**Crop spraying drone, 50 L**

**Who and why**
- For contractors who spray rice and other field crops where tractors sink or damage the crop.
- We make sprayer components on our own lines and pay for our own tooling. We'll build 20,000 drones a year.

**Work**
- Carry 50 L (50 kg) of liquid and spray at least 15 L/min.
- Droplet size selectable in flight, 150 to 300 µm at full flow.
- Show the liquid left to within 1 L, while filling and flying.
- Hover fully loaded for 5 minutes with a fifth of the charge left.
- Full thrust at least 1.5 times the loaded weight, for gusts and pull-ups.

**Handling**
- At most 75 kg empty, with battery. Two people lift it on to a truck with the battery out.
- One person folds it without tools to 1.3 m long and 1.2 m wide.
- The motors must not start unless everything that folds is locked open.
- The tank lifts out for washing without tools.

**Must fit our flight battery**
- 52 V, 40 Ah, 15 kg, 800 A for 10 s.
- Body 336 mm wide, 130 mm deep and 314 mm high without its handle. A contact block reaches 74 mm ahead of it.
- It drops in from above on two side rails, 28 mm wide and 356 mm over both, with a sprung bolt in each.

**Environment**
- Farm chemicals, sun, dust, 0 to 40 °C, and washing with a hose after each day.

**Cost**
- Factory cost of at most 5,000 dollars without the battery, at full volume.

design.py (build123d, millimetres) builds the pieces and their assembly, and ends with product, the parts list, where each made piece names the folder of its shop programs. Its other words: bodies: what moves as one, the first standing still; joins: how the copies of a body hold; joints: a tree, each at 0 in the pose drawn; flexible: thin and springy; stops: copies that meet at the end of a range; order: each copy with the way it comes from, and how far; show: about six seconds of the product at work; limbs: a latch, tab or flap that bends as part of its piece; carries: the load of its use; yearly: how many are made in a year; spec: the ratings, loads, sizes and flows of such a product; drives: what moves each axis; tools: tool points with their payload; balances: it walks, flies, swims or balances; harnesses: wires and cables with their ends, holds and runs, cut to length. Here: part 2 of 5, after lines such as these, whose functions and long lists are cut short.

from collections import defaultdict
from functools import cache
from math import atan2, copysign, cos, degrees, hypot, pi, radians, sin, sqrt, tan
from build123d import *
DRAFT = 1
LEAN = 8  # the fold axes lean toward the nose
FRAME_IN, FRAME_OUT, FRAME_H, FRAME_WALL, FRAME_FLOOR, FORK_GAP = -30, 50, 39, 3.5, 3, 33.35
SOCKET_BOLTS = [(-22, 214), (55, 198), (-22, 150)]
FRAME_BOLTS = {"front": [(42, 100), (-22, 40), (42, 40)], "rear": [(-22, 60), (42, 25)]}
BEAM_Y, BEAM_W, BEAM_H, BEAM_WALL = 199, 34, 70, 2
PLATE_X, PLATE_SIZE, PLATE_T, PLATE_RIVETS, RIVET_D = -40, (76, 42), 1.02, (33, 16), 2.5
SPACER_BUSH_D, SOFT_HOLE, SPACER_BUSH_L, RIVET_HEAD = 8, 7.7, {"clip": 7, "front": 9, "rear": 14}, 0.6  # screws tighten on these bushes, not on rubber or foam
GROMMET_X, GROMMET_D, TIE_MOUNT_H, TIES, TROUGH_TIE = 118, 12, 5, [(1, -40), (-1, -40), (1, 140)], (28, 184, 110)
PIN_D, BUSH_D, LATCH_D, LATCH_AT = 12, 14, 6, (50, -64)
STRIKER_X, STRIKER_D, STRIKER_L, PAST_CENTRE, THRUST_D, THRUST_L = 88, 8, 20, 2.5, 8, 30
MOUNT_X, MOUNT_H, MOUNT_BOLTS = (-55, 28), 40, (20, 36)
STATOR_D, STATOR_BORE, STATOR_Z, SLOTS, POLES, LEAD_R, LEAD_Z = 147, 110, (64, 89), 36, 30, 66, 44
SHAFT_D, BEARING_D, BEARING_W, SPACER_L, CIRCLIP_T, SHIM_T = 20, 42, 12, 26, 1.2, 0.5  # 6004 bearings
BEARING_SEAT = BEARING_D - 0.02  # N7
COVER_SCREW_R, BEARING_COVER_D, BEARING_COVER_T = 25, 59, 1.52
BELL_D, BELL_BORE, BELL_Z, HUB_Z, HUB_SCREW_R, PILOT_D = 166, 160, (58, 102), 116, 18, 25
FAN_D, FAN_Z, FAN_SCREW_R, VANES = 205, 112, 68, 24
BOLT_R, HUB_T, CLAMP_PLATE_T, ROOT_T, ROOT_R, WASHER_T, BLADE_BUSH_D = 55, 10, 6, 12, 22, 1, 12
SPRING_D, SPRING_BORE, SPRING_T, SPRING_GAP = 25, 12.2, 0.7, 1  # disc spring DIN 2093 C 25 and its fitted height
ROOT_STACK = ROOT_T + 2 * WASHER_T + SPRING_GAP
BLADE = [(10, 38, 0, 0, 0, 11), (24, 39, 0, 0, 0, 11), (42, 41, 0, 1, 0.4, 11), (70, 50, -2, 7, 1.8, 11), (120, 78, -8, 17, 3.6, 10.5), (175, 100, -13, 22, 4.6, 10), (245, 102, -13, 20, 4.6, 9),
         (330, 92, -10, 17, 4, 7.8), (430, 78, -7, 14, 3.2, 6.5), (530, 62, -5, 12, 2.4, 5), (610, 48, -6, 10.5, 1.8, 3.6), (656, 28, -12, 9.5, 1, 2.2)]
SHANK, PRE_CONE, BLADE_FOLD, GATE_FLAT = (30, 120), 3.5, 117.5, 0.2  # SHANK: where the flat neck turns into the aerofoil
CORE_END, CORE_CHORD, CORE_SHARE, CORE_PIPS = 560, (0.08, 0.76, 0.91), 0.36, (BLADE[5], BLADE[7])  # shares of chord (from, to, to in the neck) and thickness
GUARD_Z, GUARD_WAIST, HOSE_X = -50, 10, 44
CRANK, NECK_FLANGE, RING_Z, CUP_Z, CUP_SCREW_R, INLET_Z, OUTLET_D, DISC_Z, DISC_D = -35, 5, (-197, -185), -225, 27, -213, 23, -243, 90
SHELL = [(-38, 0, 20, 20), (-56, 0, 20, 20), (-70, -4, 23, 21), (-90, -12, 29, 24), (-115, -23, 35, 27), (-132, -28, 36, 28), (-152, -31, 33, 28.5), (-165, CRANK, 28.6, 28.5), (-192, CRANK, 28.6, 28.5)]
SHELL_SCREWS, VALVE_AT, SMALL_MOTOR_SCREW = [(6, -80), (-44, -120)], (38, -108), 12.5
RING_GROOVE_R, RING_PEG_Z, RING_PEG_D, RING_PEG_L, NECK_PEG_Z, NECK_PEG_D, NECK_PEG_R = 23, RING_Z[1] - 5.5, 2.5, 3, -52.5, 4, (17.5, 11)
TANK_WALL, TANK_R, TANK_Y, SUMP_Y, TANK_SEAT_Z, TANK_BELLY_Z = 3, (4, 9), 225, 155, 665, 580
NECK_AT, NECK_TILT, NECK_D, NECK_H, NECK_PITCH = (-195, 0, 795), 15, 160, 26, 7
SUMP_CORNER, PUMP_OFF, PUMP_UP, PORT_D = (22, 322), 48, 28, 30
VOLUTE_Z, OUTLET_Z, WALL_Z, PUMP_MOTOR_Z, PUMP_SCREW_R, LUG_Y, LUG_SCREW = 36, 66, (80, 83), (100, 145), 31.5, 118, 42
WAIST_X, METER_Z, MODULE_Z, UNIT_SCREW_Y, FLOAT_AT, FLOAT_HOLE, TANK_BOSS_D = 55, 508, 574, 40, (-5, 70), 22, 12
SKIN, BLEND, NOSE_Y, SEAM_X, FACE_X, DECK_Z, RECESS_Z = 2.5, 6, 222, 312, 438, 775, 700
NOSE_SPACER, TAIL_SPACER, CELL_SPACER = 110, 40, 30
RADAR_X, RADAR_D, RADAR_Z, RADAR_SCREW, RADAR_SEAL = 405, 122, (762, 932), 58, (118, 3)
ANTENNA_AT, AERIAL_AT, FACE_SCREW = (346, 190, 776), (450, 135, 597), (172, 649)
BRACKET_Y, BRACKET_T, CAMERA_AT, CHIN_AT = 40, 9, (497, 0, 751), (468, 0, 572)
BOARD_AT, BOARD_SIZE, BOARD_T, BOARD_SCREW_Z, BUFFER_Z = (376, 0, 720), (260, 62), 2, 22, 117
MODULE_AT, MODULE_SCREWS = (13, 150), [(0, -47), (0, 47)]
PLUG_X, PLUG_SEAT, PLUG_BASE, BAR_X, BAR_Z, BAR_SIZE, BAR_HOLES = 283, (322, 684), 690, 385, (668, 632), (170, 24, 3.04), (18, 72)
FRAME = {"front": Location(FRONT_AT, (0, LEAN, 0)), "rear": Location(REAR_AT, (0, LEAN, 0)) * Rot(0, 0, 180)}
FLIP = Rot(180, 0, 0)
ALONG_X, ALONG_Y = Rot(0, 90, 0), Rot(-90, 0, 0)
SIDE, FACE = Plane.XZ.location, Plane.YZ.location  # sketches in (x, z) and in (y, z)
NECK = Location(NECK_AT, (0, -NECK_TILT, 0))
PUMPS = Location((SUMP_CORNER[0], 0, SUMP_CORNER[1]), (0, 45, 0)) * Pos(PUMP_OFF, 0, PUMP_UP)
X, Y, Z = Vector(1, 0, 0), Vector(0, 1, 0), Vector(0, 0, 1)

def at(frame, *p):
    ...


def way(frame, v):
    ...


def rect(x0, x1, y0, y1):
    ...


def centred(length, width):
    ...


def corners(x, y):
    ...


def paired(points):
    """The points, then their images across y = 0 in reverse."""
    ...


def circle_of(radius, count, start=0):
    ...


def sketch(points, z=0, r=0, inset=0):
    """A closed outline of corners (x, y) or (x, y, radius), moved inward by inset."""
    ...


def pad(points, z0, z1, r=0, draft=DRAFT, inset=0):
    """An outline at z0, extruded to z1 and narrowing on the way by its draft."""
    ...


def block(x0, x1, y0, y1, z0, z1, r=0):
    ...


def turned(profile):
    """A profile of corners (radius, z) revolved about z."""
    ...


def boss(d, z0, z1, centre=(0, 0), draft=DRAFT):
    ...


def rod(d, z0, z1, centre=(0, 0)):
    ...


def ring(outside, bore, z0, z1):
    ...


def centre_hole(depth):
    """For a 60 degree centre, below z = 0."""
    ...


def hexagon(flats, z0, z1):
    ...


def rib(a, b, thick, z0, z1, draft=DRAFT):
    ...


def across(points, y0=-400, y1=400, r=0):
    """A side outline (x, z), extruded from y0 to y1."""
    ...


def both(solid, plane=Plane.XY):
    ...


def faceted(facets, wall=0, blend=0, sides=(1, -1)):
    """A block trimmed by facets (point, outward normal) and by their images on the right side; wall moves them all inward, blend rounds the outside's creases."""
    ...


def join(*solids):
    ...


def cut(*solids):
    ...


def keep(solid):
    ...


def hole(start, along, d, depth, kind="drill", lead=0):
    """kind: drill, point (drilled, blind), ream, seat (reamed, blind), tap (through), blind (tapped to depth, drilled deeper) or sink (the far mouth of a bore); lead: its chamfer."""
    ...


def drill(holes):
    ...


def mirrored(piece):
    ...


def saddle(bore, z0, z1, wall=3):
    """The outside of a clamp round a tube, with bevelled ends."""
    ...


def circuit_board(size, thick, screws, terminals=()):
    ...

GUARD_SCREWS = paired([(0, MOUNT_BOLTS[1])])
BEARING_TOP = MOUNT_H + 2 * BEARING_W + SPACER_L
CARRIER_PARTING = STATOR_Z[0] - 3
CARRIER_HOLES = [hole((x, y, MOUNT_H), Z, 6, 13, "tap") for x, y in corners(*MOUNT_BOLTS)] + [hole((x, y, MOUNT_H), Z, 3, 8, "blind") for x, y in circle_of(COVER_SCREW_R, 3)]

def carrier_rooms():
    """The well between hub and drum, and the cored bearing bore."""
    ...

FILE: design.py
def carrier_casting():
    """Hub, ribs and drum that carry the bearings and the stator"""
    seat, base = STATOR_BORE / 2, MOUNT_H - 0.5
    well, bore = carrier_rooms()
    with BuildPart() as part:
        add(turned([(0, base), (seat - 0.5, base), (seat, CARRIER_PARTING), (seat + 2.5, CARRIER_PARTING), (seat + 2.4, STATOR_Z[0] + 0.5), (seat + 0.9, STATOR_Z[0] + 0.5),
                    (seat + 0.4, STATOR_Z[1]), (30, STATOR_Z[1]), (30, BEARING_TOP + 3), (0, BEARING_TOP + 3)]))
        cut(well)
        with PolarLocations(0, 6, 30):
            add(rib((23, 0), (53, 0), 3.4, MOUNT_H + 3, 80))
        join(*(boss(12, MOUNT_H + 3, MOUNT_H + 12, p) for p in corners(*MOUNT_BOLTS)), *(boss(7, MOUNT_H + 3, MOUNT_H + 13, p) for p in circle_of(COVER_SCREW_R, 3)))
        cut(bore, *(boss(4.6, MOUNT_H + 12, MOUNT_H + 4, p, 1.5) for p in corners(*MOUNT_BOLTS)), *(boss(17, base, MOUNT_H + 4, p, 2) for p in circle_of(39, 2)))
    return part.part


def make_stator_carrier():
    seat = STATOR_BORE / 2
    with BuildPart() as part:
        add(carrier_casting())
        cut(turned([(0, MOUNT_H - 1), (60, MOUNT_H - 1), (60, MOUNT_H), (BEARING_SEAT / 2 + 0.5, MOUNT_H), (BEARING_SEAT / 2, MOUNT_H + 0.5), (BEARING_SEAT / 2, BEARING_TOP), (0, BEARING_TOP)]),
            turned([(60, STATOR_Z[0]), (seat - 0.02, STATOR_Z[0]), (seat - 0.02, STATOR_Z[1] - 0.5), (seat - 1.02, STATOR_Z[1] + 0.5), (60, STATOR_Z[1] + 0.5)]),
            ring(120, STATOR_BORE + 4, CARRIER_PARTING - 1, STATOR_Z[0]))
        drill(CARRIER_HOLES)
    return part.part


SPACER_D, INNER_SPACER_D = (BEARING_D - 0.2, 37), (24.8, SHAFT_D + 0.2)


def make_bearing_spacer():
    with BuildPart() as part:
        add(ring(*SPACER_D, 0, SPACER_L))
    return part.part


def make_inner_spacer():
    """Takes the force of pressing the shaft in from one inner ring to the other, past the balls"""
    with BuildPart() as part:
        add(ring(*INNER_SPACER_D, 0, SPACER_L))
    return part.part


BEARING_COVER_BORE = 36


def make_bearing_cover():
    with BuildPart() as part:
        with BuildSketch():
            Circle(BEARING_COVER_D / 2)
            Circle(BEARING_COVER_BORE / 2, mode=Mode.SUBTRACT)
            with PolarLocations(COVER_SCREW_R, 3):
                Circle(1.7, mode=Mode.SUBTRACT)
        extrude(amount=BEARING_COVER_T)
    return part.part


SHAFT_END, SHAFT_HEAD, JOURNAL_D, PRESS_D, GROOVE_D, GROOVE_W = 35, 3, SHAFT_D + 0.01, SHAFT_D + 0.06, 19, 1.3  # groove to DIN 471
GROOVE_Z = MOUNT_H - SHIM_T - CIRCLIP_T  # the shim is chosen to fill what the bearings leave
SHAFT_PROFILE = [(JOURNAL_D / 2 - 0.6, SHAFT_END), (JOURNAL_D / 2, SHAFT_END + 0.6), (JOURNAL_D / 2, BEARING_TOP), (PRESS_D / 2, BEARING_TOP + 1), (PRESS_D / 2, HUB_Z),
                 (PILOT_D / 2 - 0.02, HUB_Z), (PILOT_D / 2 - 0.02, HUB_Z + SHAFT_HEAD)]


def make_rotor_shaft():
    with BuildPart() as part:
        add(turned([(0, SHAFT_END), *SHAFT_PROFILE, (0, HUB_Z + SHAFT_HEAD)]))
        cut(ring(PILOT_D, GROOVE_D, GROOVE_Z, GROOVE_Z + GROOVE_W), Pos(0, 0, SHAFT_END) * FLIP * centre_hole(3))
    return part.part


YOKE_Z, BELL_RIM = (62, 91), 5
BELL_HOLES = [hole((x, y, HUB_Z), -Z, 5, 18, "tap") for x, y in circle_of(HUB_SCREW_R, 4, 45)] + [hole((x, y, BELL_Z[1]), -Z, 3, 6, "tap") for x, y in circle_of(FAN_SCREW_R, 4)]


def bell_room():
    low, top = BELL_Z
    return turned([(0, low), (BELL_BORE / 2 - 0.4, low), (BELL_BORE / 2 - 1.1, top - 3, 2), (14.5, top - 3, 1.5), (13, BEARING_TOP - 0.5), (0, BEARING_TOP - 0.5)])


def bell_casting():
    low, top = BELL_Z
    with BuildPart() as part:
        add(turned([(0, low), (BELL_D / 2 + 0.4, low), (BELL_D / 2 - 0.4, top, 3), (14.5, top, 1.5), (14, HUB_Z + 0.5), (0, HUB_Z + 0.5)]))
        cut(bell_room())
        with PolarLocations(0, 4, 45):
            add(boss(10, top - 1, HUB_Z + 0.5, (HUB_SCREW_R, 0)))
            cut(boss(3.9, HUB_Z + 0.5, top, (HUB_SCREW_R, 0), 1.5))
        with PolarLocations(0, 4):  # spokes and air windows
            join(rib((12, 0), (52, 0), 3.5, top - 2, BEARING_TOP + 4, 2), boss(8, top - 2, top - 5, (FAN_SCREW_R, 0), 3))
        with PolarLocations(0, 8, 22.5):
            cut(boss(19, top, top - 3, (42, 0), 2))
        cut(boss(SHAFT_D - 0.7, HUB_Z + 0.5, BEARING_TOP - 0.5))
    return part.part


def make_rotor_bell():
    with BuildPart() as part:
        add(bell_casting())
        cut(rod(40, BELL_Z[0], BEARING_TOP), ring(BELL_BORE, 120, BELL_Z[0], YOKE_Z[1]), rod(SHAFT_D, BELL_Z[0], HUB_Z), rod(60, HUB_Z, HUB_Z + 1),
            ring(BELL_D + 4, BELL_D, BELL_Z[0], BELL_Z[0] + BELL_RIM))
        drill(BELL_HOLES)
    return part.part


def make_cooling_cover():
    """Its vanes fling out the air that rises through the windings."""
    under = FAN_Z - 2
    with BuildPart() as part:
        add(turned([(26, under), (FAN_D / 2, under), (FAN_D / 2 - 0.1, under + 1), (FAN_D / 2 - 8, FAN_Z), (26.1, FAN_Z)]))
        with PolarLocations(0, VANES, 180 / VANES):
            add(rib((55, 0), (FAN_D / 2 - 0.5, 0), 1.7, under, BELL_Z[1]))
        with PolarLocations(FAN_SCREW_R, 4):
            add(boss(8, under, BELL_Z[1]))
            cut(boss(3.3, under, BELL_Z[1], draft=-DRAFT), boss(6.2, under, FAN_Z, draft=-DRAFT))
    return part.part


@cache
def guard_rooms():
    bowl = turned([(0, -MOUNT_H), (54, -MOUNT_H, 10), (76, -18, 20), (79, 56), (0, 56)])
    return [bowl, pad(rect(-99, 0, -34, 34), 56, -33), pad(rect(-99, -6, 0, 110), 56, -24, 6, 2), boss(11, 56, 41, (0, -89), 3)]


@cache
def make_motor_guard():
    """Foam bowl with a bumper, open toward the controller."""
    with BuildPart() as part:
        add(turned([(0, GUARD_Z), (62, GUARD_Z, 25), (90, -20, 40), (94, GUARD_WAIST), (92, 36, 30), (86, 54), (0, 54)]))
        add(Pos(0, 0, GUARD_WAIST) * both(pad(rect(-34, 34, -114, -60), 0, 26, 16, 16)))
        keep(Pos(0, 0, GUARD_WAIST) * both(pad(rect(-70, 150, -150, 150), 0, 70, draft=6)))
        cut(*guard_rooms())
        for d, centre in [(20, (HOSE_X, 0)), (16, (0, 0)), *((SOFT_HOLE - 0.5, p) for p in GUARD_SCREWS), *((13, p) for p in corners(*MOUNT_BOLTS))]:
            cut(boss(d, -30, GUARD_Z, centre, -DRAFT))
        with PolarLocations(62, 2, 218, 40):  # drains
            cut(pad(centred(18, 11), -12, GUARD_Z, 5, -DRAFT))
    return part.part


def make_motor_guard_mate():
    return mirrored(make_motor_guard())


# ---- Propeller
BLADE_BOLTS = [(BOLT_R, 0), (-BOLT_R, 0)]
DOG_BONE = paired([(-BOLT_R - 24, 24, 23), (-42, 24, 20), (-30, 20, 8), (-22, 24, 4), (22, 24, 4), (30, 20, 8), (42, 24, 20), (BOLT_R + 24, 24, 23)])
FORGE_STOCK = 1


def hub_forging():
    with BuildPart() as part:
        add(pad(DOG_BONE, HUB_T + FORGE_STOCK, -FORGE_STOCK, draft=3))
    return part.part


def make_hub_plate():
    with BuildPart() as part:
        add(hub_forging())
        keep(block(-99, 99, -99, 99, 0, HUB_T))
        cut(rod(PILOT_D, 0, HUB_T), *(rod(8, 0, HUB_T, p) for p in BLADE_BOLTS), *(rod(5.5, 0, HUB_T, p) for p in circle_of(HUB_SCREW_R, 4, 45)))
    return part.part


def clamp_forging():
    """The skirts hide the hub screws and stop the blades."""
    with BuildPart() as part:
        add(pad(DOG_BONE, 0, CLAMP_PLATE_T, draft=7))
        fillet(part.edges().group_by(Axis.Z)[-1], 1.5)
        with Locations((0, 21), (0, -21)):
            add(pad(centred(42, 5.4), 0, 0.5 - ROOT_STACK, 2, 3))
    return part.part


def make_blade_clamp():
    with BuildPart() as part:
        add(clamp_forging())
        cut(*(rod(8.2, 0, CLAMP_PLATE_T, p) for p in BLADE_BOLTS))
    return part.part


def make_blade_bush():
    with BuildPart() as part:
        add(ring(BLADE_BUSH_D, 8.2, 0, ROOT_STACK))
    return part.part


CHORDWISE = (0, 0.02, 0.08, 0.2, 0.35, 0.55, 0.78, 1)


def blade_point(station, t, face, core=False):
    """On the upper (1) or lower (-1) face, t of the chord behind the leading edge. The blade rises as thrust and spin would set it."""
    x, chord, sweep_back, pitch, camber, thick = station
    flat, share = min(max((SHANK[1] - x) / (SHANK[1] - SHANK[0]), 0), 1), 1
    if core:
        first, last, neck = CORE_CHORD
        share, t = CORE_SHARE * sqrt(1 - (1 - t) ** 12), first + t * (last + flat * (2 - flat) * (neck - last) - first)
    half = share * (flat * thick / 2 * sqrt(1 - (1 - t) ** 12) + (1 - flat) * (1.3 * (thick - 0.4) * sqrt(t) * (1 - t) + 0.5 * t))
    y = sweep_back + chord * (0.5 - t) + face * half * t * tan(radians(2 * DRAFT))
    rise = max(x - SHANK[0], 0) * tan(radians(PRE_CONE))
    return Vector(x, y, rise + y * tan(radians(pitch)) + 4 * camber * t * (1 - t) + face * half)


def aerofoil(core=False):
    """Solid, a tenth of its chord thick: stiff enough in torsion that it can't flutter below 3000 rpm, or 2500 when soaked."""
    sections = []
    for station in BLADE:
        upper, lower = ([blade_point(station, t, face, core) for t in CHORDWISE] for face in (1, -1))
        steps = [sqrt(t) for t in CHORDWISE]
        sections.append(Wire([Edge.make_spline(upper, parameters=steps), Edge.make_line(upper[-1], lower[-1]), Edge.make_spline(lower, parameters=steps)]))
    solid = Solid.make_loft(sections)
    return solid.split(Plane.YZ.offset(CORE_END), Keep.BOTTOM) if core else solid


def blade_root(core=False):
    """A solid eye between the thrust washers; z = 0 is its middle."""
    top, eye, rim = ROOT_T / 2 * (CORE_SHARE if core else 1), BLADE_BUSH_D / 2 + 0.1, ROOT_R - 2.5 * core
    half = [(eye + 0.01 * top, top), (rim - top / 60, top)]
    return turned([(eye, 0), *half, (rim, 0), *paired(half)[len(half):]]).split(Plane.YZ.offset(GATE_FLAT - rim))


def core_pips():
    """They centre the core in the blade's mould."""
    return [Pos(blade_point(station, t, 0)) * rod(3, -8, 8) for station in CORE_PIPS for t in (0.2, 0.55)]


@cache
def make_blade_core_ccw():
    """The thick part of a blade is moulded in two shots of one nylon, so that it sets without voids"""
    with BuildPart() as part:
        join(blade_root(True), aerofoil(True), *(pip & aerofoil() for pip in core_pips()))
    return part.part


def make_blade_core_cw():
    return mirrored(make_blade_core_ccw())


@cache
def make_blade_ccw():
    with BuildPart() as part:
        join(blade_root(), aerofoil())
        cut(blade_root(True), aerofoil(True), *core_pips())
    return part.part


def make_blade_cw():
    return mirrored(make_blade_ccw())


# ======== Atomizer
NECK_SPIGOT = [(16.5, -38), (16.5, -44), (18, -45), (18, -49), (16.5, -50), (16.5, -56)]


def neck_bores():
    return [boss(22, 0, -56), *(rod(SOFT_HOLE, -NECK_FLANGE, 0, p) for p in GUARD_SCREWS)]


def make_atomizer_neck():
    ribs = [p for z in (-8, -18, -28) for p in ((16, z), (19, z - 2), (19, z - 5), (16, z - 7))]
    with BuildPart() as part:
        join(turned([(0, 0), (16, 0), *ribs, *NECK_SPIGOT, (0, -56)]), pad(paired([(-24, 0, 20), (-7, 44, 6), (7, 44, 6), (24, 0, 20)]), -NECK_FLANGE, 0, draft=0))
        cut(*neck_bores(), SIDE * rod(NECK_PEG_D, -20, 20, (0, NECK_PEG_Z)))
    return part.part


def shell_body(rows, wall=0):
    return Solid.make_loft([Wire([Edge.make_ellipse(rx - wall, ry - wall, Plane((x, 0, z), x_dir=X, z_dir=Z))]) for z, x, rx, ry in rows], True)


def shell_rooms():
    lip = RING_Z[1] - 4
    return [shell_body([*SHELL[1:-1], (lip, *SHELL[-1][1:])], 2.8), turned([(0, -30), (16.5, -30), *NECK_SPIGOT[1:-1], (16.5, -58), (0, -58)]),
            rod(2 * RING_GROOVE_R, -200, lip + 1, (CRANK, 0)), Pos(0, 0, VALVE_AT[1]) * ALONG_X * rod(8, 0, 30)]


def shell_half(screw_side):
    """The half at +y, with pilot bosses or with wells for the screw heads. Two pegs take the motor's torque from its ring to the neck."""
    outside = shell_body(SHELL)
    with BuildPart() as part:
        add(outside)
        cut(*shell_rooms())
        for x, z in SHELL_SCREWS:
            add((SIDE * boss(12.5 if screw_side else 9, -30, 0, (x, z))) & shell_body(SHELL, 1))
        join(Pos(CRANK, 0, RING_PEG_Z) * ALONG_Y * boss(RING_PEG_D - 0.1, RING_GROOVE_R + 1, RING_GROOVE_R - RING_PEG_L), Pos(0, 0, NECK_PEG_Z) * ALONG_Y * boss(NECK_PEG_D, *NECK_PEG_R))
        keep(SIDE * pad(rect(-99, 99, SHELL[-1][0], SHELL[0][0]), 0, -40, draft=0.6))
        cut(*shell_holes(screw_side))
    return part.part


def shell_holes(screw_side):
    if screw_side:
        return [SIDE * Pos(*p) * turned([(0, 0), (1.9, 0), (1.9, -3), (3.7, -3), (4.1, -32), (0, -32)]) for p in SHELL_SCREWS]
    return [SIDE * boss(5, -32, -13, p) for p in SHELL_SCREWS] + [SIDE * boss(2.9, 0, -11.5, p, 0.6) for p in SHELL_SCREWS]


def make_atomizer_shell():
    return shell_half(False)


def make_atomizer_cover():
    return mirrored(shell_half(True))


RING_PROFILE = [(25, RING_Z[1]), (25, RING_Z[1] - 4), (RING_GROOVE_R, RING_Z[1] - 4), (RING_GROOVE_R, RING_Z[1] - 7), (33, RING_Z[1] - 7), (33, RING_Z[0])]
SEAL_D, SEAL_W, RING_BORE = 16, 5, 8
RING_HOLES = [hole((x, y, RING_Z[0]), Z, 3, 5.5, "tap") for x, y in circle_of(CUP_SCREW_R, 3, 60)] + [hole((x, y, RING_Z[0]), Z, 3.4, 12) for x, y in circle_of(SMALL_MOTOR_SCREW, 2, 90)]
RING_HOLES += [hole((0, side * RING_GROOVE_R, RING_PEG_Z), Y * -side, RING_PEG_D, RING_PEG_L + 1, "point") for side in (1, -1)]


def make_motor_ring():
    with BuildPart() as part:
        add(turned([(0, RING_Z[1]), *RING_PROFILE, (0, RING_Z[0])]))
        cut(rod(RING_BORE, *RING_Z), rod(SEAL_D, RING_Z[0], RING_Z[0] + SEAL_W))
        drill(RING_HOLES)
    return part.part


CUP_HOLES, CUP_SINK = [hole((33, 0, INLET_Z), -X, 10, 10, "tap")], 2.5


def cup_room():
    return turned([(0, RING_Z[0]), (28, RING_Z[0]), (27.5, CUP_Z + 4, 1.5), (OUTLET_D / 2, CUP_Z + 2), (0, CUP_Z + 2)])


def inlet_core():
    return Pos(0, 0, INLET_Z) * ALONG_X * boss(8.2, 33, 23.5)


def cup_moulding():
    with BuildPart() as part:
        add(turned([(OUTLET_D / 2, RING_Z[0]), (32.2, RING_Z[0]), (31.7, CUP_Z, 1.5), (OUTLET_D / 2, CUP_Z)]))
        cut(cup_room())
        add(pad(rect(24, 30, -7.2, 7.2), CUP_Z + 2, INLET_Z + 7.2, 1))
        cut(inlet_core(), pad(rect(26.5, 29.5, -4.5, 4.5), CUP_Z, INLET_Z - 7.5, 1))
        with PolarLocations(CUP_SCREW_R, 3, 60):
            add(boss(8, CUP_Z + 2, RING_Z[0], draft=0.6))
            cut(boss(3.3, CUP_Z + CUP_SINK, RING_Z[0], draft=-0.5), boss(6, CUP_Z, CUP_Z + CUP_SINK))
    return part.part


def make_feed_cup():
    with BuildPart() as part:
        add(cup_moulding())
        drill(CUP_HOLES)
    return part.part


def make_spray_disc():
    """Vanes carry the liquid from the well to a ring of teeth that break it up."""
    top = DISC_Z + 2.5
    with BuildPart() as part:
        join(boss(DISC_D, DISC_Z, top), boss(11, top, DISC_Z + 9))
        with PolarLocations(0, 12):
            join(rib((13, 0), (31, 0), 1.8, top, DISC_Z + 11), boss(2.4, top, DISC_Z + 12.5, (12.9, 0)))  # the noses centre the cone
        with PolarLocations(0, 36):
            add(rib((41, 0), (44.5, 0), 2, top, top + 2))
        cut(rod(5.1, DISC_Z, DISC_Z + 9) & block(-5, 2.1, -5, 5, DISC_Z, 0))
    return part.part


DISC_CONE_UNDER = [(14, DISC_Z + 11), (32, DISC_Z + 11), (42, DISC_Z + 4.7)]


def make_disc_cone():
    with BuildPart() as part:
        add(turned([*DISC_CONE_UNDER, (DISC_D / 2, DISC_Z + 4.7), (DISC_D / 2, DISC_Z + 5.7), (33, DISC_Z + 13), (14.1, DISC_Z + 13)]))
    return part.part


# ======== Tank
def creases(solid, hollow):
    """The sharp inside or outside edges of a left half."""
    found, faces = [], defaultdict(list)
    for face in solid.faces():
        for edge in face.edges():
            faces[edge].append(face)
    for edge, pair in faces.items():
        if len(pair) == 2 and (middle := edge @ 0.5).Y > 0.1:
            a, b = (face.normal_at(middle) for face in pair)
            if a.get_angle(b) > 3 and solid.is_inside(middle + (a - b).normalized() * 0.5) == hollow:
                found.append(edge)
    return found


@cache
def tank_body(wall):
    """The outside, or the room a wall within it."""
    slope = tan(radians(DRAFT))
    upper = faceted([((0, TANK_Y, 0), (0, 1, 0)), ((102, 0, 0), (1, slope, 0)), ((0, 0, 826), (0, slope, 1)), ((0, 0, TANK_BELLY_Z), (0, 0, -1)),
                     (NECK_AT, (-sin(radians(NECK_TILT)), slope, cos(radians(NECK_TILT)))), ((-382, 0, 712), (-0.62, slope, 0.78)), ((-382, 0, 712), (-1, slope, 0.14)),
                     ((102, 0, 782), (0.7, slope, 0.7)), ((55, TANK_Y, 0), (0.7, 0.7, 0)), ((-320, TANK_Y, 712), (-0.8, 0.6, 0.11)),
                     ((0, TANK_Y, 790), (0, 0.62, 0.78)), ((-195, TANK_Y, 758), (-0.23, 0.56, 0.8))], wall)
    notch = SIDE * pad([(-70, 570), (-15, 622), (-12, TANK_SEAT_Z), (150, TANK_SEAT_Z), (150, 570)], -300, 300, draft=0, inset=-wall)
    sump = SIDE * pad([(84, 700), (84, 628), (WAIST_X, 608), (WAIST_X, 472), (84, 452), (84, 384), SUMP_CORNER, (-135, SUMP_CORNER[1]), (-182, 352), (-208, 440), (-248, 500), (-248, 700)],
                      wall - SUMP_Y, SUMP_Y - wall, draft=0, inset=wall)
    grips = [SIDE * pad(outline, wall + depth - y, -y - 5, draft=-45, inset=-wall * tan(radians(22.5))) for outline, y, depth in (
        ([(-62, 745), (-215, 722), (-235, 632), (-62, 668)], TANK_Y, 12), ([(10, 470), (-130, 470), (-120, 400), (10, 385)], SUMP_Y, 9))]
    nick = faceted([((-42, SUMP_Y, 345), (flank, -0.45, 1)) for flank in (-0.8, 0.8)], -wall, sides=[1])
    with BuildPart() as part:
        add(upper)
        cut(notch)
        add(sump)
        cut(*grips, nick)
        split(bisect_by=Plane.XZ, keep=Keep.BOTTOM)
        fillet(creases(part.part, True), TANK_R[0] + wall)
        fillet(creases(part.part, False), TANK_R[1] - wall)
        mirror(about=Plane.XZ)
    return part.part


THREAD_Z, THREAD_H, NECK_BORE = 8, 3.2, 154.2
LEVEL_TICKS = [(-161, 604), (-69, 632), (2, 709), (2, 734), (2, 762)]  # 25, 30, 45, 50 and 55 L


@cache
def necked_body(wall, neck):
    with BuildPart() as part:
        join(tank_body(wall), NECK * Rot(0, 0, 180) * rod(NECK_D - 2 * wall, -10, neck))
        fillet([edge for edge in part.edges().filter_by(GeomType.ELLIPSE) if (edge @ 0.5 - NECK.position).length < NECK_D / 2 + 1], TANK_R[0] + wall)
    return part.part


def tank_outside(neck=NECK_H):
    """The neck carries two turns of a buttress thread"""
    r = NECK_D / 2
    section = Pos(r, 0, THREAD_Z) * SIDE * Face(sketch([(-1, -0.2), (THREAD_H, 0.3), (THREAD_H, 1.5), (-1, 3.9)]))
    turn = Solid.sweep(section, Wire([Edge.make_helix(NECK_PITCH, NECK_PITCH, r, (0, 0, THREAD_Z))]), is_frenet=True)
    ticks = [SIDE * Pos(*p) * pad(centred(8, 2), -TANK_Y, 0.3 - TANK_Y, draft=30) for p in LEVEL_TICKS]
    return necked_body(0, neck).fuse(NECK * turn, NECK * Pos(0, 0, NECK_PITCH) * turn).cut(*ticks)


LUG_INSERTS = [PUMPS * Pos(-PUMP_OFF, s * LUG_Y, LUG_SCREW) * ALONG_X for s in (1, -1)]
UNIT_INSERTS = [Pos(WAIST_X, s * UNIT_SCREW_Y, z) * ALONG_X for z in (METER_Z - 18, MODULE_Z) for s in (1, -1)]
FLOAT = Pos(*FLOAT_AT, SUMP_CORNER[1]) * FLIP
PORT = PUMPS * Pos(-PUMP_OFF, 0, 0) * ALONG_X
TANK_HOLES = [hole(at(p, 0, 0, 1), way(p, -Z), d, 6) for p, d in [*((p, TANK_BOSS_D) for p in LUG_INSERTS + UNIT_INSERTS), (FLOAT, FLOAT_HOLE), (PORT, PORT_D)]]


def make_tank():
    with BuildPart() as part:
        add(tank_outside())
        cut(necked_body(TANK_WALL, NECK_H + 1), NECK * rod(NECK_BORE, THREAD_Z - 1, NECK_H))
        drill(TANK_HOLES)
    return part.part


LID_SEAT, LID_SKIRT, LID_BORE = NECK_H + 5, 9, NECK_D / 2 + THREAD_H + 0.4
LID_LUG_W, LID_GASKET_T, VENT_HOLE = 40, 2.8, 12
LID_LUGS = [Pos(0, 0, THREAD_Z + NECK_PITCH * (1 + angle / 360) - 0.1) * Rot(0, 0, angle) * Rot(degrees(NECK_PITCH / (pi * NECK_D)), 0, 0) for angle in range(30, 360, 60)]


def lid_dish(grow=0):
    """Two finger wells, one each side of the grip."""
    bowl = boss(132 + 2 * grow, LID_SEAT + 3, LID_SEAT - 11 - grow, draft=8)
    return bowl.cut(pad(centred(200, 22 - 2 * grow), LID_SEAT - 15, LID_SEAT + 4, draft=8)).solids()

def lid_room():
    r = NECK_D / 2 - 0.3  # grips the gasket
    return turned([(0, LID_SKIRT), (LID_BORE + 0.3, LID_SKIRT), (LID_BORE, LID_SEAT - 2.2), (r + 0.1, LID_SEAT - 2.2), (r, LID_SEAT), (0, LID_SEAT)]).cut(*lid_dish(3))


def lid_windows():
    """The tool reaches the lugs through the top, outside the gasket."""
    r = NECK_D / 2
    window = turned([(r - 0.4, 0), (LID_BORE + 0.3, 0), (LID_BORE + 0.55, 20), (r - 0.75, 20)]) & pad(rect(0, 99, -LID_LUG_W / 2, LID_LUG_W / 2), 0, 20, draft=-2 * DRAFT)
    return [place * window for place in LID_LUGS]


def make_tank_lid():
    with BuildPart() as part:
        add(turned([(0, LID_SKIRT), (LID_BORE + 3.2, LID_SKIRT), (LID_BORE + 2.8, LID_SEAT + 3, 2), (0, LID_SEAT + 3)]))
        with PolarLocations(LID_BORE + 4, 24):
            add(pad(centred(5, 3.5), LID_SKIRT, LID_SEAT, 1, 1.5))
        cut(lid_room(), *lid_windows(), *lid_dish(), rod(VENT_HOLE, LID_SEAT, LID_SEAT + 3))
        join(*(place * (ring(2 * LID_BORE + 2, NECK_D + 0.8, -2.8, 0) & pad(rect(0, 99, -LID_LUG_W / 2, LID_LUG_W / 2), 0, -3, draft=2 * DRAFT)) for place in LID_LUGS))
    return part.part


FOOT_H, FOOT_CUP, FOOT_SPAN, SADDLE_SPAN = 28, 10, (-38, 17), (-56, 78)


def tank_foot(span, half_width, ribs):
    """A cup drops over a load cell's button; its ribbed plate is welded on, and takes the load out to the tank's upright walls."""
    under = FOOT_H - TANK_WALL
    taper = across([(span[0], FOOT_H), (span[0], under - 2), (-15, 7), (15, 7), (span[1], under - 2), (span[1], FOOT_H)])
    with BuildPart() as part:
        join(pad(rect(*span, -half_width, half_width), FOOT_H, under, half_width - ribs[-1] - 1), boss(31, FOOT_H, 0), rib((0, -ribs[-1]), (0, ribs[-1]), 3.2, under, 7))
        join(*(rib((span[0] + 1, side * y), (span[1] - 1, side * y), 3.2, under, 5) & taper for y in ribs for side in (1, -1)))
        cut(turned([(0, 0), (12, 0), (10.3, FOOT_CUP), (0, FOOT_CUP)]), boss(23, FOOT_H, FOOT_CUP + 4))
    return part.part


def make_tank_foot():
    return tank_foot(FOOT_SPAN, 22, [12])


def make_tank_saddle():
    return tank_foot(SADDLE_SPAN, 30, [12, 26])


# ---- Pumps: the manifold's x points away from the tank; a pump's z points outward along the shaft
BRANCH_D, BRANCH_L, CAP_THREAD, COLLAR_THREAD, PUMP_PITCH, FILTER_L, VOLUTE_BACK = 30, 46, 40, 40, 2, 40, 55
CAP_DEPTH, COLLAR_DEPTH = 13, 15  # of the threads with their reliefs; the cap stops on its shoulder


def manifold_bores():
    """Toward the tank, toward the cap, and to each pump."""
    return [ALONG_X * boss(19, -54, -20, draft=0.6), ALONG_X * boss(33, FILTER_L, -20, draft=0.6), ALONG_Y * boss(23, BRANCH_L, 0, draft=0.6), ALONG_Y * boss(23, -BRANCH_L, 0, draft=0.6)]


def make_filter_manifold():
    with BuildPart() as part:
        add(ALONG_X * turned([(0, -54), (11.5, -54), (12.5, -52), (12.5, -26), (19, -21), (19.3, 22), (CAP_THREAD / 2, 23), (CAP_THREAD / 2, FILTER_L), (0, FILTER_L)]))
        add(ALONG_Y * saddle(BRANCH_D - 2, -BRANCH_L, BRANCH_L, 1))
        cut(*manifold_bores())
    return part.part


CAP_Z = (27, FILTER_L + 1.6)


def cap_moulding():
    mouth, floor = CAP_Z
    with BuildPart() as part:
        add(turned([(0, mouth), (23.4, mouth), (23, floor + 3), (18, floor + 3), (17.6, 64), (15, 64), (14.6, floor + 3), (0, floor + 3)]))
        with PolarLocations(20, 6):
            add(pad(centred(6, 4.2), floor + 2, 64, 1.5))
        cut(boss(CAP_THREAD - 2.4, mouth, floor, draft=0.6))
    return part.part


def make_filter_cap():
    with BuildPart() as part:
        add(cap_moulding())
        cut(rod(CAP_THREAD, CAP_Z[0], CAP_Z[0] + CAP_DEPTH))
    return part.part


COLLAR_Z = (VOLUTE_Z - 3.6, VOLUTE_Z - 0.6, VOLUTE_Z + COLLAR_DEPTH)


def collar_moulding():
    """Squeezes an O-ring into the volute's cone, and so on to the manifold's branch."""
    back, floor, mouth = COLLAR_Z
    with BuildPart() as part:
        add(boss(COLLAR_THREAD + 6, mouth, back))
        with PolarLocations(COLLAR_THREAD / 2 + 5, 14):
            add(pad(centred(9, 3.4), mouth, back, 1.2))
        cut(boss(COLLAR_THREAD - 2.4, mouth, floor, draft=0.6), rod(BRANCH_D + 0.6, back, floor))
    return part.part


def make_union_collar():
    with BuildPart() as part:
        add(collar_moulding())
        cut(rod(COLLAR_THREAD, COLLAR_Z[2] - COLLAR_DEPTH, COLLAR_Z[2]))
    return part.part


PUMP_EARS = circle_of(PUMP_SCREW_R, 4, 45)
EYE_Z, IMPELLER_Z, MAGNET_D, CARBON_BUSH_Z, SPINDLE_D, SPINDLE_L, END_PLAY = (54, 58), (59, 68, 70.5, 79.4), 36, (64, 75), 4, 21, 0.4
VOLUTE_HOLES = [hole((36, 0, OUTLET_Z), -X, 10, 13, "tap")]


def volute_rooms():
    """The inlet socket with the eye, and the chamber with the O-ring's step."""
    (eye, floor), top = EYE_Z, WALL_Z[0]
    return (turned([(0, VOLUTE_Z), (BRANCH_D / 2 + 2.2, VOLUTE_Z), (BRANCH_D / 2 + 0.3, VOLUTE_Z + 1.9), (BRANCH_D / 2 + 0.1, eye), (10, eye), (10, floor), (0, floor)]),
            turned([(0, floor), (25.6, floor, 1), (26, top - 1.2), (28, top - 1.2), (28, top), (0, top)]))


def volute_moulding():
    (eye, floor), hub = EYE_Z, CARBON_BUSH_Z[0] - WASHER_T - END_PLAY
    with BuildPart() as part:
        join(boss(COLLAR_THREAD + 0.6, VOLUTE_BACK, VOLUTE_Z, draft=0.6), turned([(0, VOLUTE_BACK), (29.8, VOLUTE_BACK, 2), (30, OUTLET_Z), (29.7, WALL_Z[0]), (0, WALL_Z[0])]))
        add(Pos(0, 0, OUTLET_Z) * ALONG_X * rod(16, 20, 36))
        with PolarLocations(PUMP_SCREW_R, 4, 45):
            add(pad(paired([(-3, 3.4), (3.8, 3.4, 3.2)]), OUTLET_Z, WALL_Z[0]))
        cut(*volute_rooms(), *(boss(2.4, WALL_Z[0], OUTLET_Z, p, 0.5) for p in PUMP_EARS), outlet_core())
        with PolarLocations(0, 3):  # spider that holds the spindle's end
            add(rib((2, 0), (11, 0), 2.2, floor, eye))
        add(turned([(0, eye + 1), (3, eye + 1), (4.5, floor), (4.4, hub), (0, hub)]))
        cut(rod(SPINDLE_D + 0.05, WALL_Z[0] - SPINDLE_L - END_PLAY, hub))
    return part.part


def outlet_core():
    return Pos(0, 0, OUTLET_Z) * ALONG_X * boss(8.2, 36, 24)


def make_pump_volute():
    with BuildPart() as part:
        add(volute_moulding())
        cut(ring(COLLAR_THREAD + 2, COLLAR_THREAD, VOLUTE_Z, VOLUTE_BACK))
        drill(VOLUTE_HOLES)
    return part.part


def make_impeller():
    """Moulded over the magnet rotor"""
    eye, disc, back, end = IMPELLER_Z
    with BuildPart() as part:
        join(boss(48, disc, back), boss(12, disc, CARBON_BUSH_Z[0] + 1), boss(MAGNET_D + 4.4, back, end))
        with PolarLocations(0, 6):
            add(rib((9, 0), (20, 11), 2.2, disc, eye))
        cut(rod(8, eye, end), rod(MAGNET_D, back, end))
    return part.part


def pump_flange(z0, z1):
    return boss(60, z0, z1).fuse(*(Rot(0, 0, a) * pad(centred(2 * PUMP_SCREW_R + 8, 8), z0, z1, 3.6) for a in (45, -45)))


def make_pump_wall():
    """Closed wall between the two magnets; it carries the impeller's spindle"""
    with BuildPart() as part:
        join(pump_flange(*WALL_Z), boss(9.4, WALL_Z[0], CARBON_BUSH_Z[1] + WASHER_T))
        cut(rod(SPINDLE_D + 0.05, CARBON_BUSH_Z[1], WALL_Z[0]), *(rod(3.2, *WALL_Z, p) for p in PUMP_EARS))
    return part.part


def housing_room():
    return boss(50, WALL_Z[1], PUMP_MOTOR_Z[0] - 3)


def make_pump_housing():
    with BuildPart() as part:
        join(pump_flange(WALL_Z[1], WALL_Z[1] + 3), boss(56, WALL_Z[1], PUMP_MOTOR_Z[0]))
        cut(housing_room(), rod(12, 90, 101), *(rod(3.2, WALL_Z[1], WALL_Z[1] + 3, p) for p in PUMP_EARS), *(rod(3.4, 90, 101, p) for p in circle_of(SMALL_MOTOR_SCREW, 2, 90)))
    return part.part


PUMP_MOTOR_D, INSERT_T = 50, 1
LUG_EARS, LUG_EAR = Rot(0, 0, -45) * Pos(PUMP_MOTOR_D / 2 + 9, 0), 5.5
LUG_HOLES = [hole((LUG_SCREW, PUMP_OFF - 6, 0), Y, 5.5, 6), hole(at(LUG_EARS, 0, -LUG_EAR - 0.5), way(LUG_EARS, Y), 4.3, 2 * LUG_EAR + 1)]


def lug_moulding():
    """Slit ring that a screw draws shut on the pump motor, behind the motor's shoulder; its foot faces the tank at +y."""
    foot = PUMP_OFF - INSERT_T
    with BuildPart() as part:
        join(boss(PUMP_MOTOR_D + 8, 0, 9), pad([(-12, 24), (-12, foot), (LUG_SCREW + 9, foot), (LUG_SCREW + 9, foot - 4), (36, foot - 4), (20, 18)], 0, 9, 1))
        add(LUG_EARS * pad(rect(-7, 6, -LUG_EAR, LUG_EAR), 0, 9, 1, 0.5))
        cut(LUG_EARS * pad(centred(24, 2), 0, 9, draft=-0.5))
        cut(boss(PUMP_MOTOR_D, 0, 9, draft=-0.5), pad([(-9, 27.5), (-9, foot - 4), (33.5, foot - 4), (18.5, 21.5), (8, 28)], 0, 9, 1, -DRAFT))
        mirror(about=Plane.XY)
    return part.part


def make_pump_lug():
    with BuildPart() as part:
        add(lug_moulding())
        drill(LUG_HOLES)
    return part.part


END_GUARD, END_GUARD_Z = paired([(-40, 16), (-24, 30), (24, 30), (40, 16)]), (130, 160)


def end_guard_room():
    return pad(END_GUARD, END_GUARD_Z[0], END_GUARD_Z[1] - SKIN, 10, 4, SKIN)


def end_guard_wells():
    seat = PUMP_MOTOR_Z[1]
    return [Pos(*p) * turned([(0, seat), (1.7, seat), (1.7, seat + 3), (3.3, seat + 3), (3.6, END_GUARD_Z[1]), (0, END_GUARD_Z[1])]) for p in circle_of(16, 2)]


def make_pump_guard():
    with BuildPart() as part:
        add(pad(END_GUARD, *END_GUARD_Z, 10, 4))
        fillet(part.edges().group_by(Axis.Z)[-1], 3)
        cut(end_guard_room())
        join(*(boss(11.5, END_GUARD_Z[1] - 1, PUMP_MOTOR_Z[1], p) for p in circle_of(16, 2)))
        cut(*end_guard_wells())
    return part.part


# ======== Nose and tail
NOSE_TOP = tuple(at(FRAME["front"], 0, 0, FRAME_H + NOSE_SPACER + SKIN)), tuple(way(FRAME["front"], Z))
UNDERSIDE = (0.03, 0, -1)
NOSE_FACETS = [((350, NOSE_Y, 726), (0, 1, 0.03)), ((388, NOSE_Y, 726), (0.44, 0.9, 0.03)), (NOSE_TOP[0], (NOSE_TOP[1][0], 0, NOSE_TOP[1][2])), ((350, NOSE_Y, 726), (0, 0.68, 0.73)),
               ((385, 0, 760), (0.52, 0, 0.85)), ((381, NOSE_Y, 724), (0.5, 0.56, 0.66)), ((468, 182, 689), (0.83, 0.5, -0.18)), ((503, 0, 690), (1, 0, -0.1)),
               ((AERIAL_AT[0], 0, AERIAL_AT[2]), UNDERSIDE), ((281, 0, 772), (-0.77, 0, 0.64)), ((217, 0, 690), (-1, 0, 0.03))]
SNOUT_FACETS = [((501, 0, 725), (0.03, 0, 1)), ((501, 0, 725), (0.77, 0, 0.64)), ((550, 0, 666), (0.91, 0, -0.42)), ((550, 48, 666), (0.82, 0.52, -0.26)),
                ((550, 48, 666), (0.8, 0.36, 0.44)), ((501, 128, 691), (0.3, 0.62, 0.72)), ((490, 140, 650), (0.3, 1, 0)), (CHIN_AT, UNDERSIDE), ((508, 67, 574), (0.1, 0.5, -0.86)),
                ((420, 0, 0), (-1, 0, 0))]
DECK_FACETS = [((0, 0, DECK_Z), (0, 0, 1)), ((CAMERA_AT[0] - 0.5, 0, 737), (1, 0, 0.03)), ((497, 80, 730), (0.04, 1, 0.05)), ((405, 70, DECK_Z), (0.02, 0.7, 0.7)),
               ((474, 0, DECK_Z), (0.35, 0, 0.94)), ((322, 0, DECK_Z), (-1, 0, 0.3)), ((0, 0, 700), (0, 0, -1))]
EAR_FACETS = [((380, 230, 668), (0.2, 0.35, 1)), ((368, 241, 620), (0.454, 0.891, 0.03)), ((0, 246, 620), (0, 1, 0.03)), ((410, 0, 620), (1, 0, 0.1)), ((350, 0, 620), (-1, 0, 0.03)), ((0, 0, 600), (0, 0, -1))]
RECESS_FACETS = [((326, 0, RECESS_Z), (1, 0, -0.04)), ((300, 66, RECESS_Z), (0, 1, -0.2)), ((326, 48, RECESS_Z), (0.7, 0.7, -0.15)), ((0, 0, RECESS_Z), (0, 0, -1))]
BAY_FACETS = [((243, 0, 640), (1, 0, -0.03)), ((0, 176, 640), (0, 1, -0.03))]
SCOOP_FACETS = [((508, 86, 711), (-0.05, -0.8, 0.6)), ((508, 86, 711), (-0.1, 0.62, 0.79)), ((507, 99, 701), (-0.79, 0.2, -0.58)), ((549, 51, 663), (-0.05, -0.97, -0.22)),
                ((525, 78, 671), (-0.05, 0.79, -0.61)), ((600, 0, 0), (1, 0, 0))]
HOOD_RIM, BROW_Z, NOTCH_Y, TAB_Z = 606, 730, 48, 743


@cache
def nose_body(wall):
    """The outside of the three nose covers, or what lies a wall within it."""
    x, y, top = ANTENNA_AT
    with BuildPart() as part:
        join(*(faceted(facets, wall, BLEND) for facets in (NOSE_FACETS, SNOUT_FACETS, DECK_FACETS)), faceted(EAR_FACETS, wall))
        join(*(boss(61 - 2 * wall, 715, top - wall, (x, side * y), 1.5) for side in (1, -1)))
        cut(faceted(RECESS_FACETS, -wall), faceted(BAY_FACETS, -wall), *(faceted(SCOOP_FACETS, -wall, sides=[side]) for side in (1, -1)))
    return part.part


def nose_reliefs():
    """What the hood and the rear cover leave free for beams, frame, forks and the face cover."""
    rim = lambda x: tuple(at(FRAME["front"], x, 0, FRAME_H + 1.5))[::2]
    forks = pad([(340, 212), (359, 212), (392, 276), (340, 276)], 540, 655, draft=0.6)
    return [across([(200, 540), (200, 641), rim(-32), rim(52), (385, HOOD_RIM), (FACE_X, HOOD_RIM), (FACE_X, BROW_Z), (600, BROW_Z), (600, 540)]), forks, forks.mirror(Plane.XZ)]


def behind_seam(gap=0):
    return pad(paired([(150, 300), (SEAM_X, 300), (SEAM_X, 92), (334, 68)]), 500, 850, draft=0, inset=gap)


@cache
def nose_shell():
    return nose_body(0).cut(nose_body(SKIN))


def cover_screws(spot):
    return [FRAME["front"] * Pos(x, y, FRAME_H + NOSE_SPACER + SKIN) for x, y in paired([spot])]


HOOD_HOLES = [hole((FACE_X, side * FACE_SCREW[0], FACE_SCREW[1]), -X, 4, 7) for side in (1, -1)]


def camera_notch():
    return pad(rect(485, 510, -NOTCH_Y, NOTCH_Y), BROW_Z - 1, RADAR_Z[0] + 1)


def radar_bore():
    r, under = RADAR_D / 2 + 0.6, DECK_Z - SKIN
    return Pos(RADAR_X, 0) * turned([(0, under), (r + 0.8, under), (r, under + 1.2), (r - 0.06, DECK_Z + 2), (0, DECK_Z + 2)])


def hood_moulding():
    with BuildPart() as part:
        add(nose_shell())
        for side in (1, -1):  # ribs that take the face cover's screws
            add(Solid.make_loft([sketch(rect(FACE_X - t, FACE_X, side * y, side * 230), z) for t, y, z in ((3.8, 163, 638), (5.2, 161, 760))]) & nose_body(SKIN / 2))
        add(boss(RADAR_D + 10, DECK_Z, DECK_Z + 2, (RADAR_X, 0), 45))  # collar that seals on the radar's O-ring
        cut(*nose_reliefs(), behind_seam(), camera_notch(), radar_bore())
        cut(*(rod(8.5, ANTENNA_AT[2] - 4, ANTENNA_AT[2], p) for p in paired([ANTENNA_AT[:2]])), *(Pos(p.position) * rod(6.2, -5, 2) for p in cover_screws(FRAME_BOLTS["front"][0])))
    return part.part


def make_nose_hood():
    with BuildPart() as part:
        add(hood_moulding())
        drill(HOOD_HOLES)
    return part.part


PLUG_OVAL = rect(PLUG_X - 25, PLUG_X + 25, -46, 46)


def make_nose_rear_cover():
    with BuildPart() as part:
        add(nose_shell())
        keep(behind_seam(0.3))
        cut(*nose_reliefs(), pad(PLUG_OVAL, RECESS_Z - 4, RECESS_Z + 1, 24, 0, -2), *(Pos(p.position) * rod(6.2, -5, 2) for p in cover_screws(SOCKET_BOLTS[2])))
    return part.part


def make_plug_boot():
    """Grips the plug, 0.5 tight all round, and lies on the cover, so that it keeps water out and lets the plug float."""
    with BuildPart() as part:
        add(pad(PLUG_OVAL, 0, 2, 24, 30, -9))
        cut(pad(PLUG_OVAL, 0, 2, 24, 0, 0.5))
    return part.part


def under_nose(point):
    return Plane(point, x_dir=(1, 0, UNDERSIDE[0]), z_dir=UNDERSIDE).location


AERIALS = [under_nose((AERIAL_AT[0], side * AERIAL_AT[1], AERIAL_AT[2])) for side in (1, -1)]
CHIN, CHIN_SCREWS = under_nose(CHIN_AT), paired([(-10, 22)])
FACE_HOLES = [hole(at(p, 0, 0, 1), way(p, -Z), d, 5) for p, d in [*((p, 8.5) for p in AERIALS), (CHIN, 12), *((CHIN * Pos(*p), 3.4) for p in CHIN_SCREWS)]]


def face_wells():
    return [Pos(FACE_X, side * FACE_SCREW[0], FACE_SCREW[1]) * ALONG_X * turned([(0, 0), (1.7, 0), (1.7, 3), (4, 3), (4.6, 45), (0, 45)]) for side in (1, -1)]


def face_moulding():
    with BuildPart() as part:
        add(nose_shell())
        keep(block(FACE_X, 600, -300, 300, 500, BROW_Z - 0.3).fuse(block(490, 600, 0.5 - NOTCH_Y, NOTCH_Y - 0.5, 500, TAB_Z)))  # the tab closes the hood's notch
        for side in (1, -1):
            add((FACE * boss(14, 485, FACE_X, (side * FACE_SCREW[0], FACE_SCREW[1]))) & nose_body(SKIN / 2))
        cut(*face_wells())
    return part.part


def make_nose_face_cover():
    with BuildPart() as part:
        add(face_moulding())
        drill(FACE_HOLES)
    return part.part


BELLY_SCREWS = [FRAME["front"] * FLIP * Pos(x, y, FRAME_H + SKIN) for x, y in paired([(MODULE_AT[0], MODULE_AT[1] + MODULE_SCREWS[0][1])])]
KEEL_FACETS = [*SNOUT_FACETS[:-1], ((280, 0, 0), (-1, 0, 0)), (tuple(BELLY_SCREWS[0].position), (-sin(radians(LEAN)), 0, -cos(radians(LEAN))))]
BELLY_RIM = HOOD_RIM - 0.3


def belly_body(wall):
    """The chin runs back under the frame as a keel, between two bumpers."""
    return faceted(NOSE_FACETS, wall, BLEND).fuse(faceted(KEEL_FACETS, wall, BLEND), *(pad(rect(396, 432, side * 42, side * 92), 595, 548 + wall, 4, 4, wall) for side in (1, -1))).clean()


def belly_reliefs():
    """What is left free for the frame, the leg sockets and the lamps' cables."""
    return [FRAME["front"] * block(-150, 52, -300, 300, -FRAME_H, 200), *(pad(rect(200, 392, side * 122, side * 300), 620, 540, 8) for side in (1, -1))]


def make_nose_belly_cover():
    with BuildPart() as part:
        add(belly_body(0))
        keep(pad(rect(302, FACE_X - 0.3, -300, 300), BELLY_RIM, 540))
        cut(belly_body(SKIN), *belly_reliefs(), *(Pos(p.position) * rod(3.8, -2, 4) for p in BELLY_SCREWS))
        cut(*(Pos(at(FRAME["front"], x, y, -FRAME_H)) * rod(11, -5, 2) for x, y in paired(FRAME_BOLTS["front"][::2])))
    return part.part


TAIL_TOP, TAIL_DIP, TAIL_RIM = FRAME_H + TAIL_SPACER + SKIN, 60, -18
TAIL_FACETS = [((0, 0, TAIL_TOP), (0, 0, 1)), ((0, 224, 40), (0, 1, 0.05)), ((0, 195, TAIL_TOP), (0, 0.7, 0.7)), ((-35, 0, 40), (-1, 0, 0.04)), ((100, 0, 0), (1, 0, 0.06)),
               ((60, 0, TAIL_TOP), (0.6, 0, 0.8)), ((100, 165, 0), (0.75, 0.66, 0.05)), ((0, 0, -40), (0, 0, -1))]
DIP_FACETS = [((0, 0, TAIL_DIP), (0, 0, -1)), ((0, 90, TAIL_DIP), (0, 0.6, -0.8))]


def tail_body(wall):
    return faceted(TAIL_FACETS, wall, BLEND).cut(faceted(DIP_FACETS, -wall))


def tail_reliefs():
    return [pad(paired([(-60, 260), (110, 260), (72, 196), (52, 196)]), -50, FRAME_H + 4), block(-99, 150, -260, 260, -60, TAIL_RIM)]


def make_tail_cover():
    with BuildPart() as part:
        add(tail_body(0))
        cut(tail_body(SKIN), *tail_reliefs())
        cut(*(rod(5.5, TAIL_TOP - 3, TAIL_TOP, p) for p in paired([SOCKET_BOLTS[2]])), *(rod(11, TAIL_DIP - 3, TAIL_DIP, p) for p in [*paired(FRAME_BOLTS["rear"][1:]), (62, 62)]))
    return part.part


BRACKET_HOLES = [hole((*tuple(at(FRAME["front"], x, 0, FRAME_H))[::2], 0), (sin(radians(LEAN)), cos(radians(LEAN)), 0), 5, 9, "blind") for x, _ in FRAME_BOLTS["front"][1:]] + [
    *(hole((RADAR_X + s * RADAR_SCREW, RADAR_Z[0], 0), -Y, 4, 8, "blind") for s in (1, -1)), hole((*PLUG_SEAT, 0), -Y, 4, 8, "blind"), hole((*CAMERA_AT[::2], 0), -X, 4, 10, "blind"),
    *(hole((BOARD_AT[0], BOARD_AT[2] + s * BOARD_SCREW_Z, 0), -X, 3, 8, "blind") for s in (1, -1))]


def bracket_casting():
    """Open frame that carries battery plug, board, radar and camera bar, drawn in the side view"""
    foot = [tuple(at(FRAME["front"], x, 0, FRAME_H))[::2] for x in (-28, 48)]
    board, top, tip = BOARD_AT[0], RADAR_Z[0], CAMERA_AT[0]
    outline = [*foot, (board, 690), (board, 752.5), (400, 752.5), (450, 744), (tip, 744), (tip, top), (338, top), (338, PLUG_SEAT[1]), (296, PLUG_SEAT[1]), (293, PLUG_BASE), (284, PLUG_BASE)]
    windows = [[(294, 666), (316, 663), (316, 679), (296, 679)], [(328, 661), (343, 659), (346, 672), (360, 672), (364, 681), (328, 679)],
               [(344, 686), (362, 687), (362, 703), (370, 705), (370, 718), (344, 712)], [(344, 718), (370, 724), (370, 736), (361, 737), (361, 756), (353, 756), (353, 747), (344, 747)],
               [(428, 753), (456, 749), (456, 757), (428, 757)], rect(469, 481, 749, 757)]
    with BuildPart() as part:
        add(pad(outline, 0, BRACKET_T / 2, 1))
        cut(*(pad(w, 0, BRACKET_T, 1.5, -2) for w in windows))
        mirror(about=Plane.XY)
    return part.part


def make_nose_bracket():
    with BuildPart() as part:
        add(bracket_casting())
        drill(BRACKET_HOLES)
    return part.part


def make_bus_bar():
    with BuildPart() as part:
        with BuildSketch():
            RectangleRounded(BAR_SIZE[1], BAR_SIZE[0], 4)
            with Locations(*paired([(0, y) for y in BAR_HOLES])):
                Circle(3.3, mode=Mode.SUBTRACT)
        extrude(amount=BAR_SIZE[2])
    return part.part


def make_distribution_board():
    return circuit_board(BOARD_SIZE, BOARD_T, (BRACKET_Y, BOARD_SCREW_Z))


# ======== Standard parts
HEAD_D, BUTTON_D = {3: 5.5, 4: 7, 5: 8.5, 6: 10}, {3: 5.7, 4: 7.6, 5: 9.5, 6: 10.5}
NUTS = {("ISO10511", 4): (7, 3.2, 5), ("ISO10511", 5): (8, 4.7, 6.2), ("ISO10511", 6): (10, 5.2, 7), ("ISO10511", 10): (16, 8.4, 11.4), ("ISO4035", 8): (13, 4, 4)}


def part_of(*solids, less=()):
    """The outside of a unit that is bought."""
    with BuildPart() as part:
        join(*solids)
        cut(*less)
    return part.part


@cache
def make_cap_screw(d, length):
    r = HEAD_D[d] / 2
    return part_of(turned([(0, -length), (d / 2, -length), (d / 2, 0), (r, 0), (r, 0.9 * d), (r - 0.1 * d, d), (0, d)]), less=[hexagon(0.8 * d, 0.45 * d, d)])


@cache
def make_button_screw(d, length):
    rim = BUTTON_D[d] / 2
    return part_of(turned([(0, -length), (d / 2, -length), (d / 2, 0), (rim, 0), (rim - 0.05 * d, 0.2 * d), (0.45 * d, 0.55 * d), (0, 0.55 * d)]), less=[hexagon(0.62 * d, 0.2 * d, d)])


@cache
def make_tapping_screw(d, length):
    cross = [pad(centred(a * d, b * d), 0.4 * d, d, draft=0) for a, b in ((1, 0.22), (0.22, 1))]
    return part_of(turned([(0, -length), (0.1 * d, -length), (d / 2, 0.8 * d - length), (d / 2, 0), (0.95 * d, 0), (0.95 * d, 0.48 * d), (0.62 * d, 0.83 * d), (0, 0.83 * d)]), less=cross)


@cache
def make_nut(standard, d):
    flats, height, collar = NUTS[standard, d]
    return part_of(hexagon(flats, 0, height), rod(0.9 * flats, 0, collar), less=[rod(d, 0, collar)])


@cache
def make_spacer(length):
    return part_of(hexagon(8, 0, length), less=[rod(5, 0, 14), rod(5, length - 14, length)])


def make_thrust_screw():
    return part_of(turned([(0, -THRUST_L), (THRUST_D / 2 - 0.8, -THRUST_L), (THRUST_D / 2, 0.8 - THRUST_L), (THRUST_D / 2, 0), (0, 0)]), less=[hexagon(THRUST_D / 2, -5, 0)])


def make_dowel(d, length):
    return part_of(turned([(0, 0), (d / 2 - 0.5, 0), (d / 2, 0.5), (d / 2, length - 0.5), (d / 2 - 0.5, length), (0, length)]))


def make_blade_bolt():
    return part_of(turned([(0, -30), (4, -30), (4, 0), (9, 0), (9, 1.2), (6, 2.6), (0, 2.6)]), hexagon(13, 1, 8.1))


def make_washer(outside, bore, thick):
    return part_of(ring(outside, bore, 0, thick))


def make_disc_spring():
    """Its inner edge lies round the bush on the blade's washer; the clamp presses on its outer edge."""
    return part_of(turned([(SPRING_BORE / 2, 0), (SPRING_BORE / 2, SPRING_T), (SPRING_D / 2, SPRING_GAP), (SPRING_D / 2, SPRING_GAP - SPRING_T)]))


def make_o_ring(bore, cord):
    return part_of(Solid.make_torus((bore + cord) / 2, cord / 2))


def make_beam_grommet():
    return part_of(ring(GROMMET_D + 3, 9, -BEAM_WALL - 1, 1.2), less=[ring(20, GROMMET_D, -BEAM_WALL, 0)])


def make_tie_mount():
    return part_of(pad(centred(19, 19), 0, 1.5, 1), pad(centred(10, 4), 1.5, TIE_MOUNT_H), less=[block(-2.8, 2.8, -3, 3, 1.5, 3.6)])


def make_rivet_nut():
    """Its neck fills the hole; the fold behind the wall is left out"""
    return part_of(rod(7.9, 0, RIVET_HEAD), rod(7, -3, 0), rod(6.9, -11.9, -3), less=[rod(5, -12, 1), rod(5.6, -6.4, 1)])


def make_blind_rivet():
    """The bulb behind the wall is left out"""
    return part_of(turned([(0, -5), (RIVET_D / 2, -5), (RIVET_D / 2, 0), (RIVET_D, 0), (1.5, 0.8), (0.7, 0.8), (0.7, -1), (0, -1)]))


def make_spacer_bush(length):
    return part_of(ring(SPACER_BUSH_D, 5.3, 0, length), ring(15, 5.3, length, length + WASHER_T))


def make_insert(d, length):
    return part_of(ring(d + 1, d, -length, 0))


def make_tank_insert():
    return part_of(rod(TANK_BOSS_D, -15, 0), rod(22, 0, INSERT_T), less=[rod(5, -12, INSERT_T)])


def make_fold_bush():
    return part_of(ring(BUSH_D + 0.04, PIN_D, -11, 0), ring(20, PIN_D, 0, 1))


def make_bearing_inner():
    return make_washer(27, SHAFT_D, BEARING_W)


def make_bearing_outer():
    return part_of(ring(BEARING_D, 35, 0, BEARING_W), ring(36, 27.1, 0.3, BEARING_W - 0.3))


def make_circlip():
    return part_of(rod(23.2, 0, CIRCLIP_T, (0, 0.5)), block(-5.8, 5.8, -12.6, -6, 0, CIRCLIP_T, 1),
                   less=[rod(GROOVE_D, 0, 2), block(-1.8, 1.8, -14, 0, 0, 2), rod(2, 0, 2, (3.8, -10.8)), rod(2, 0, 2, (-3.8, -10.8))])
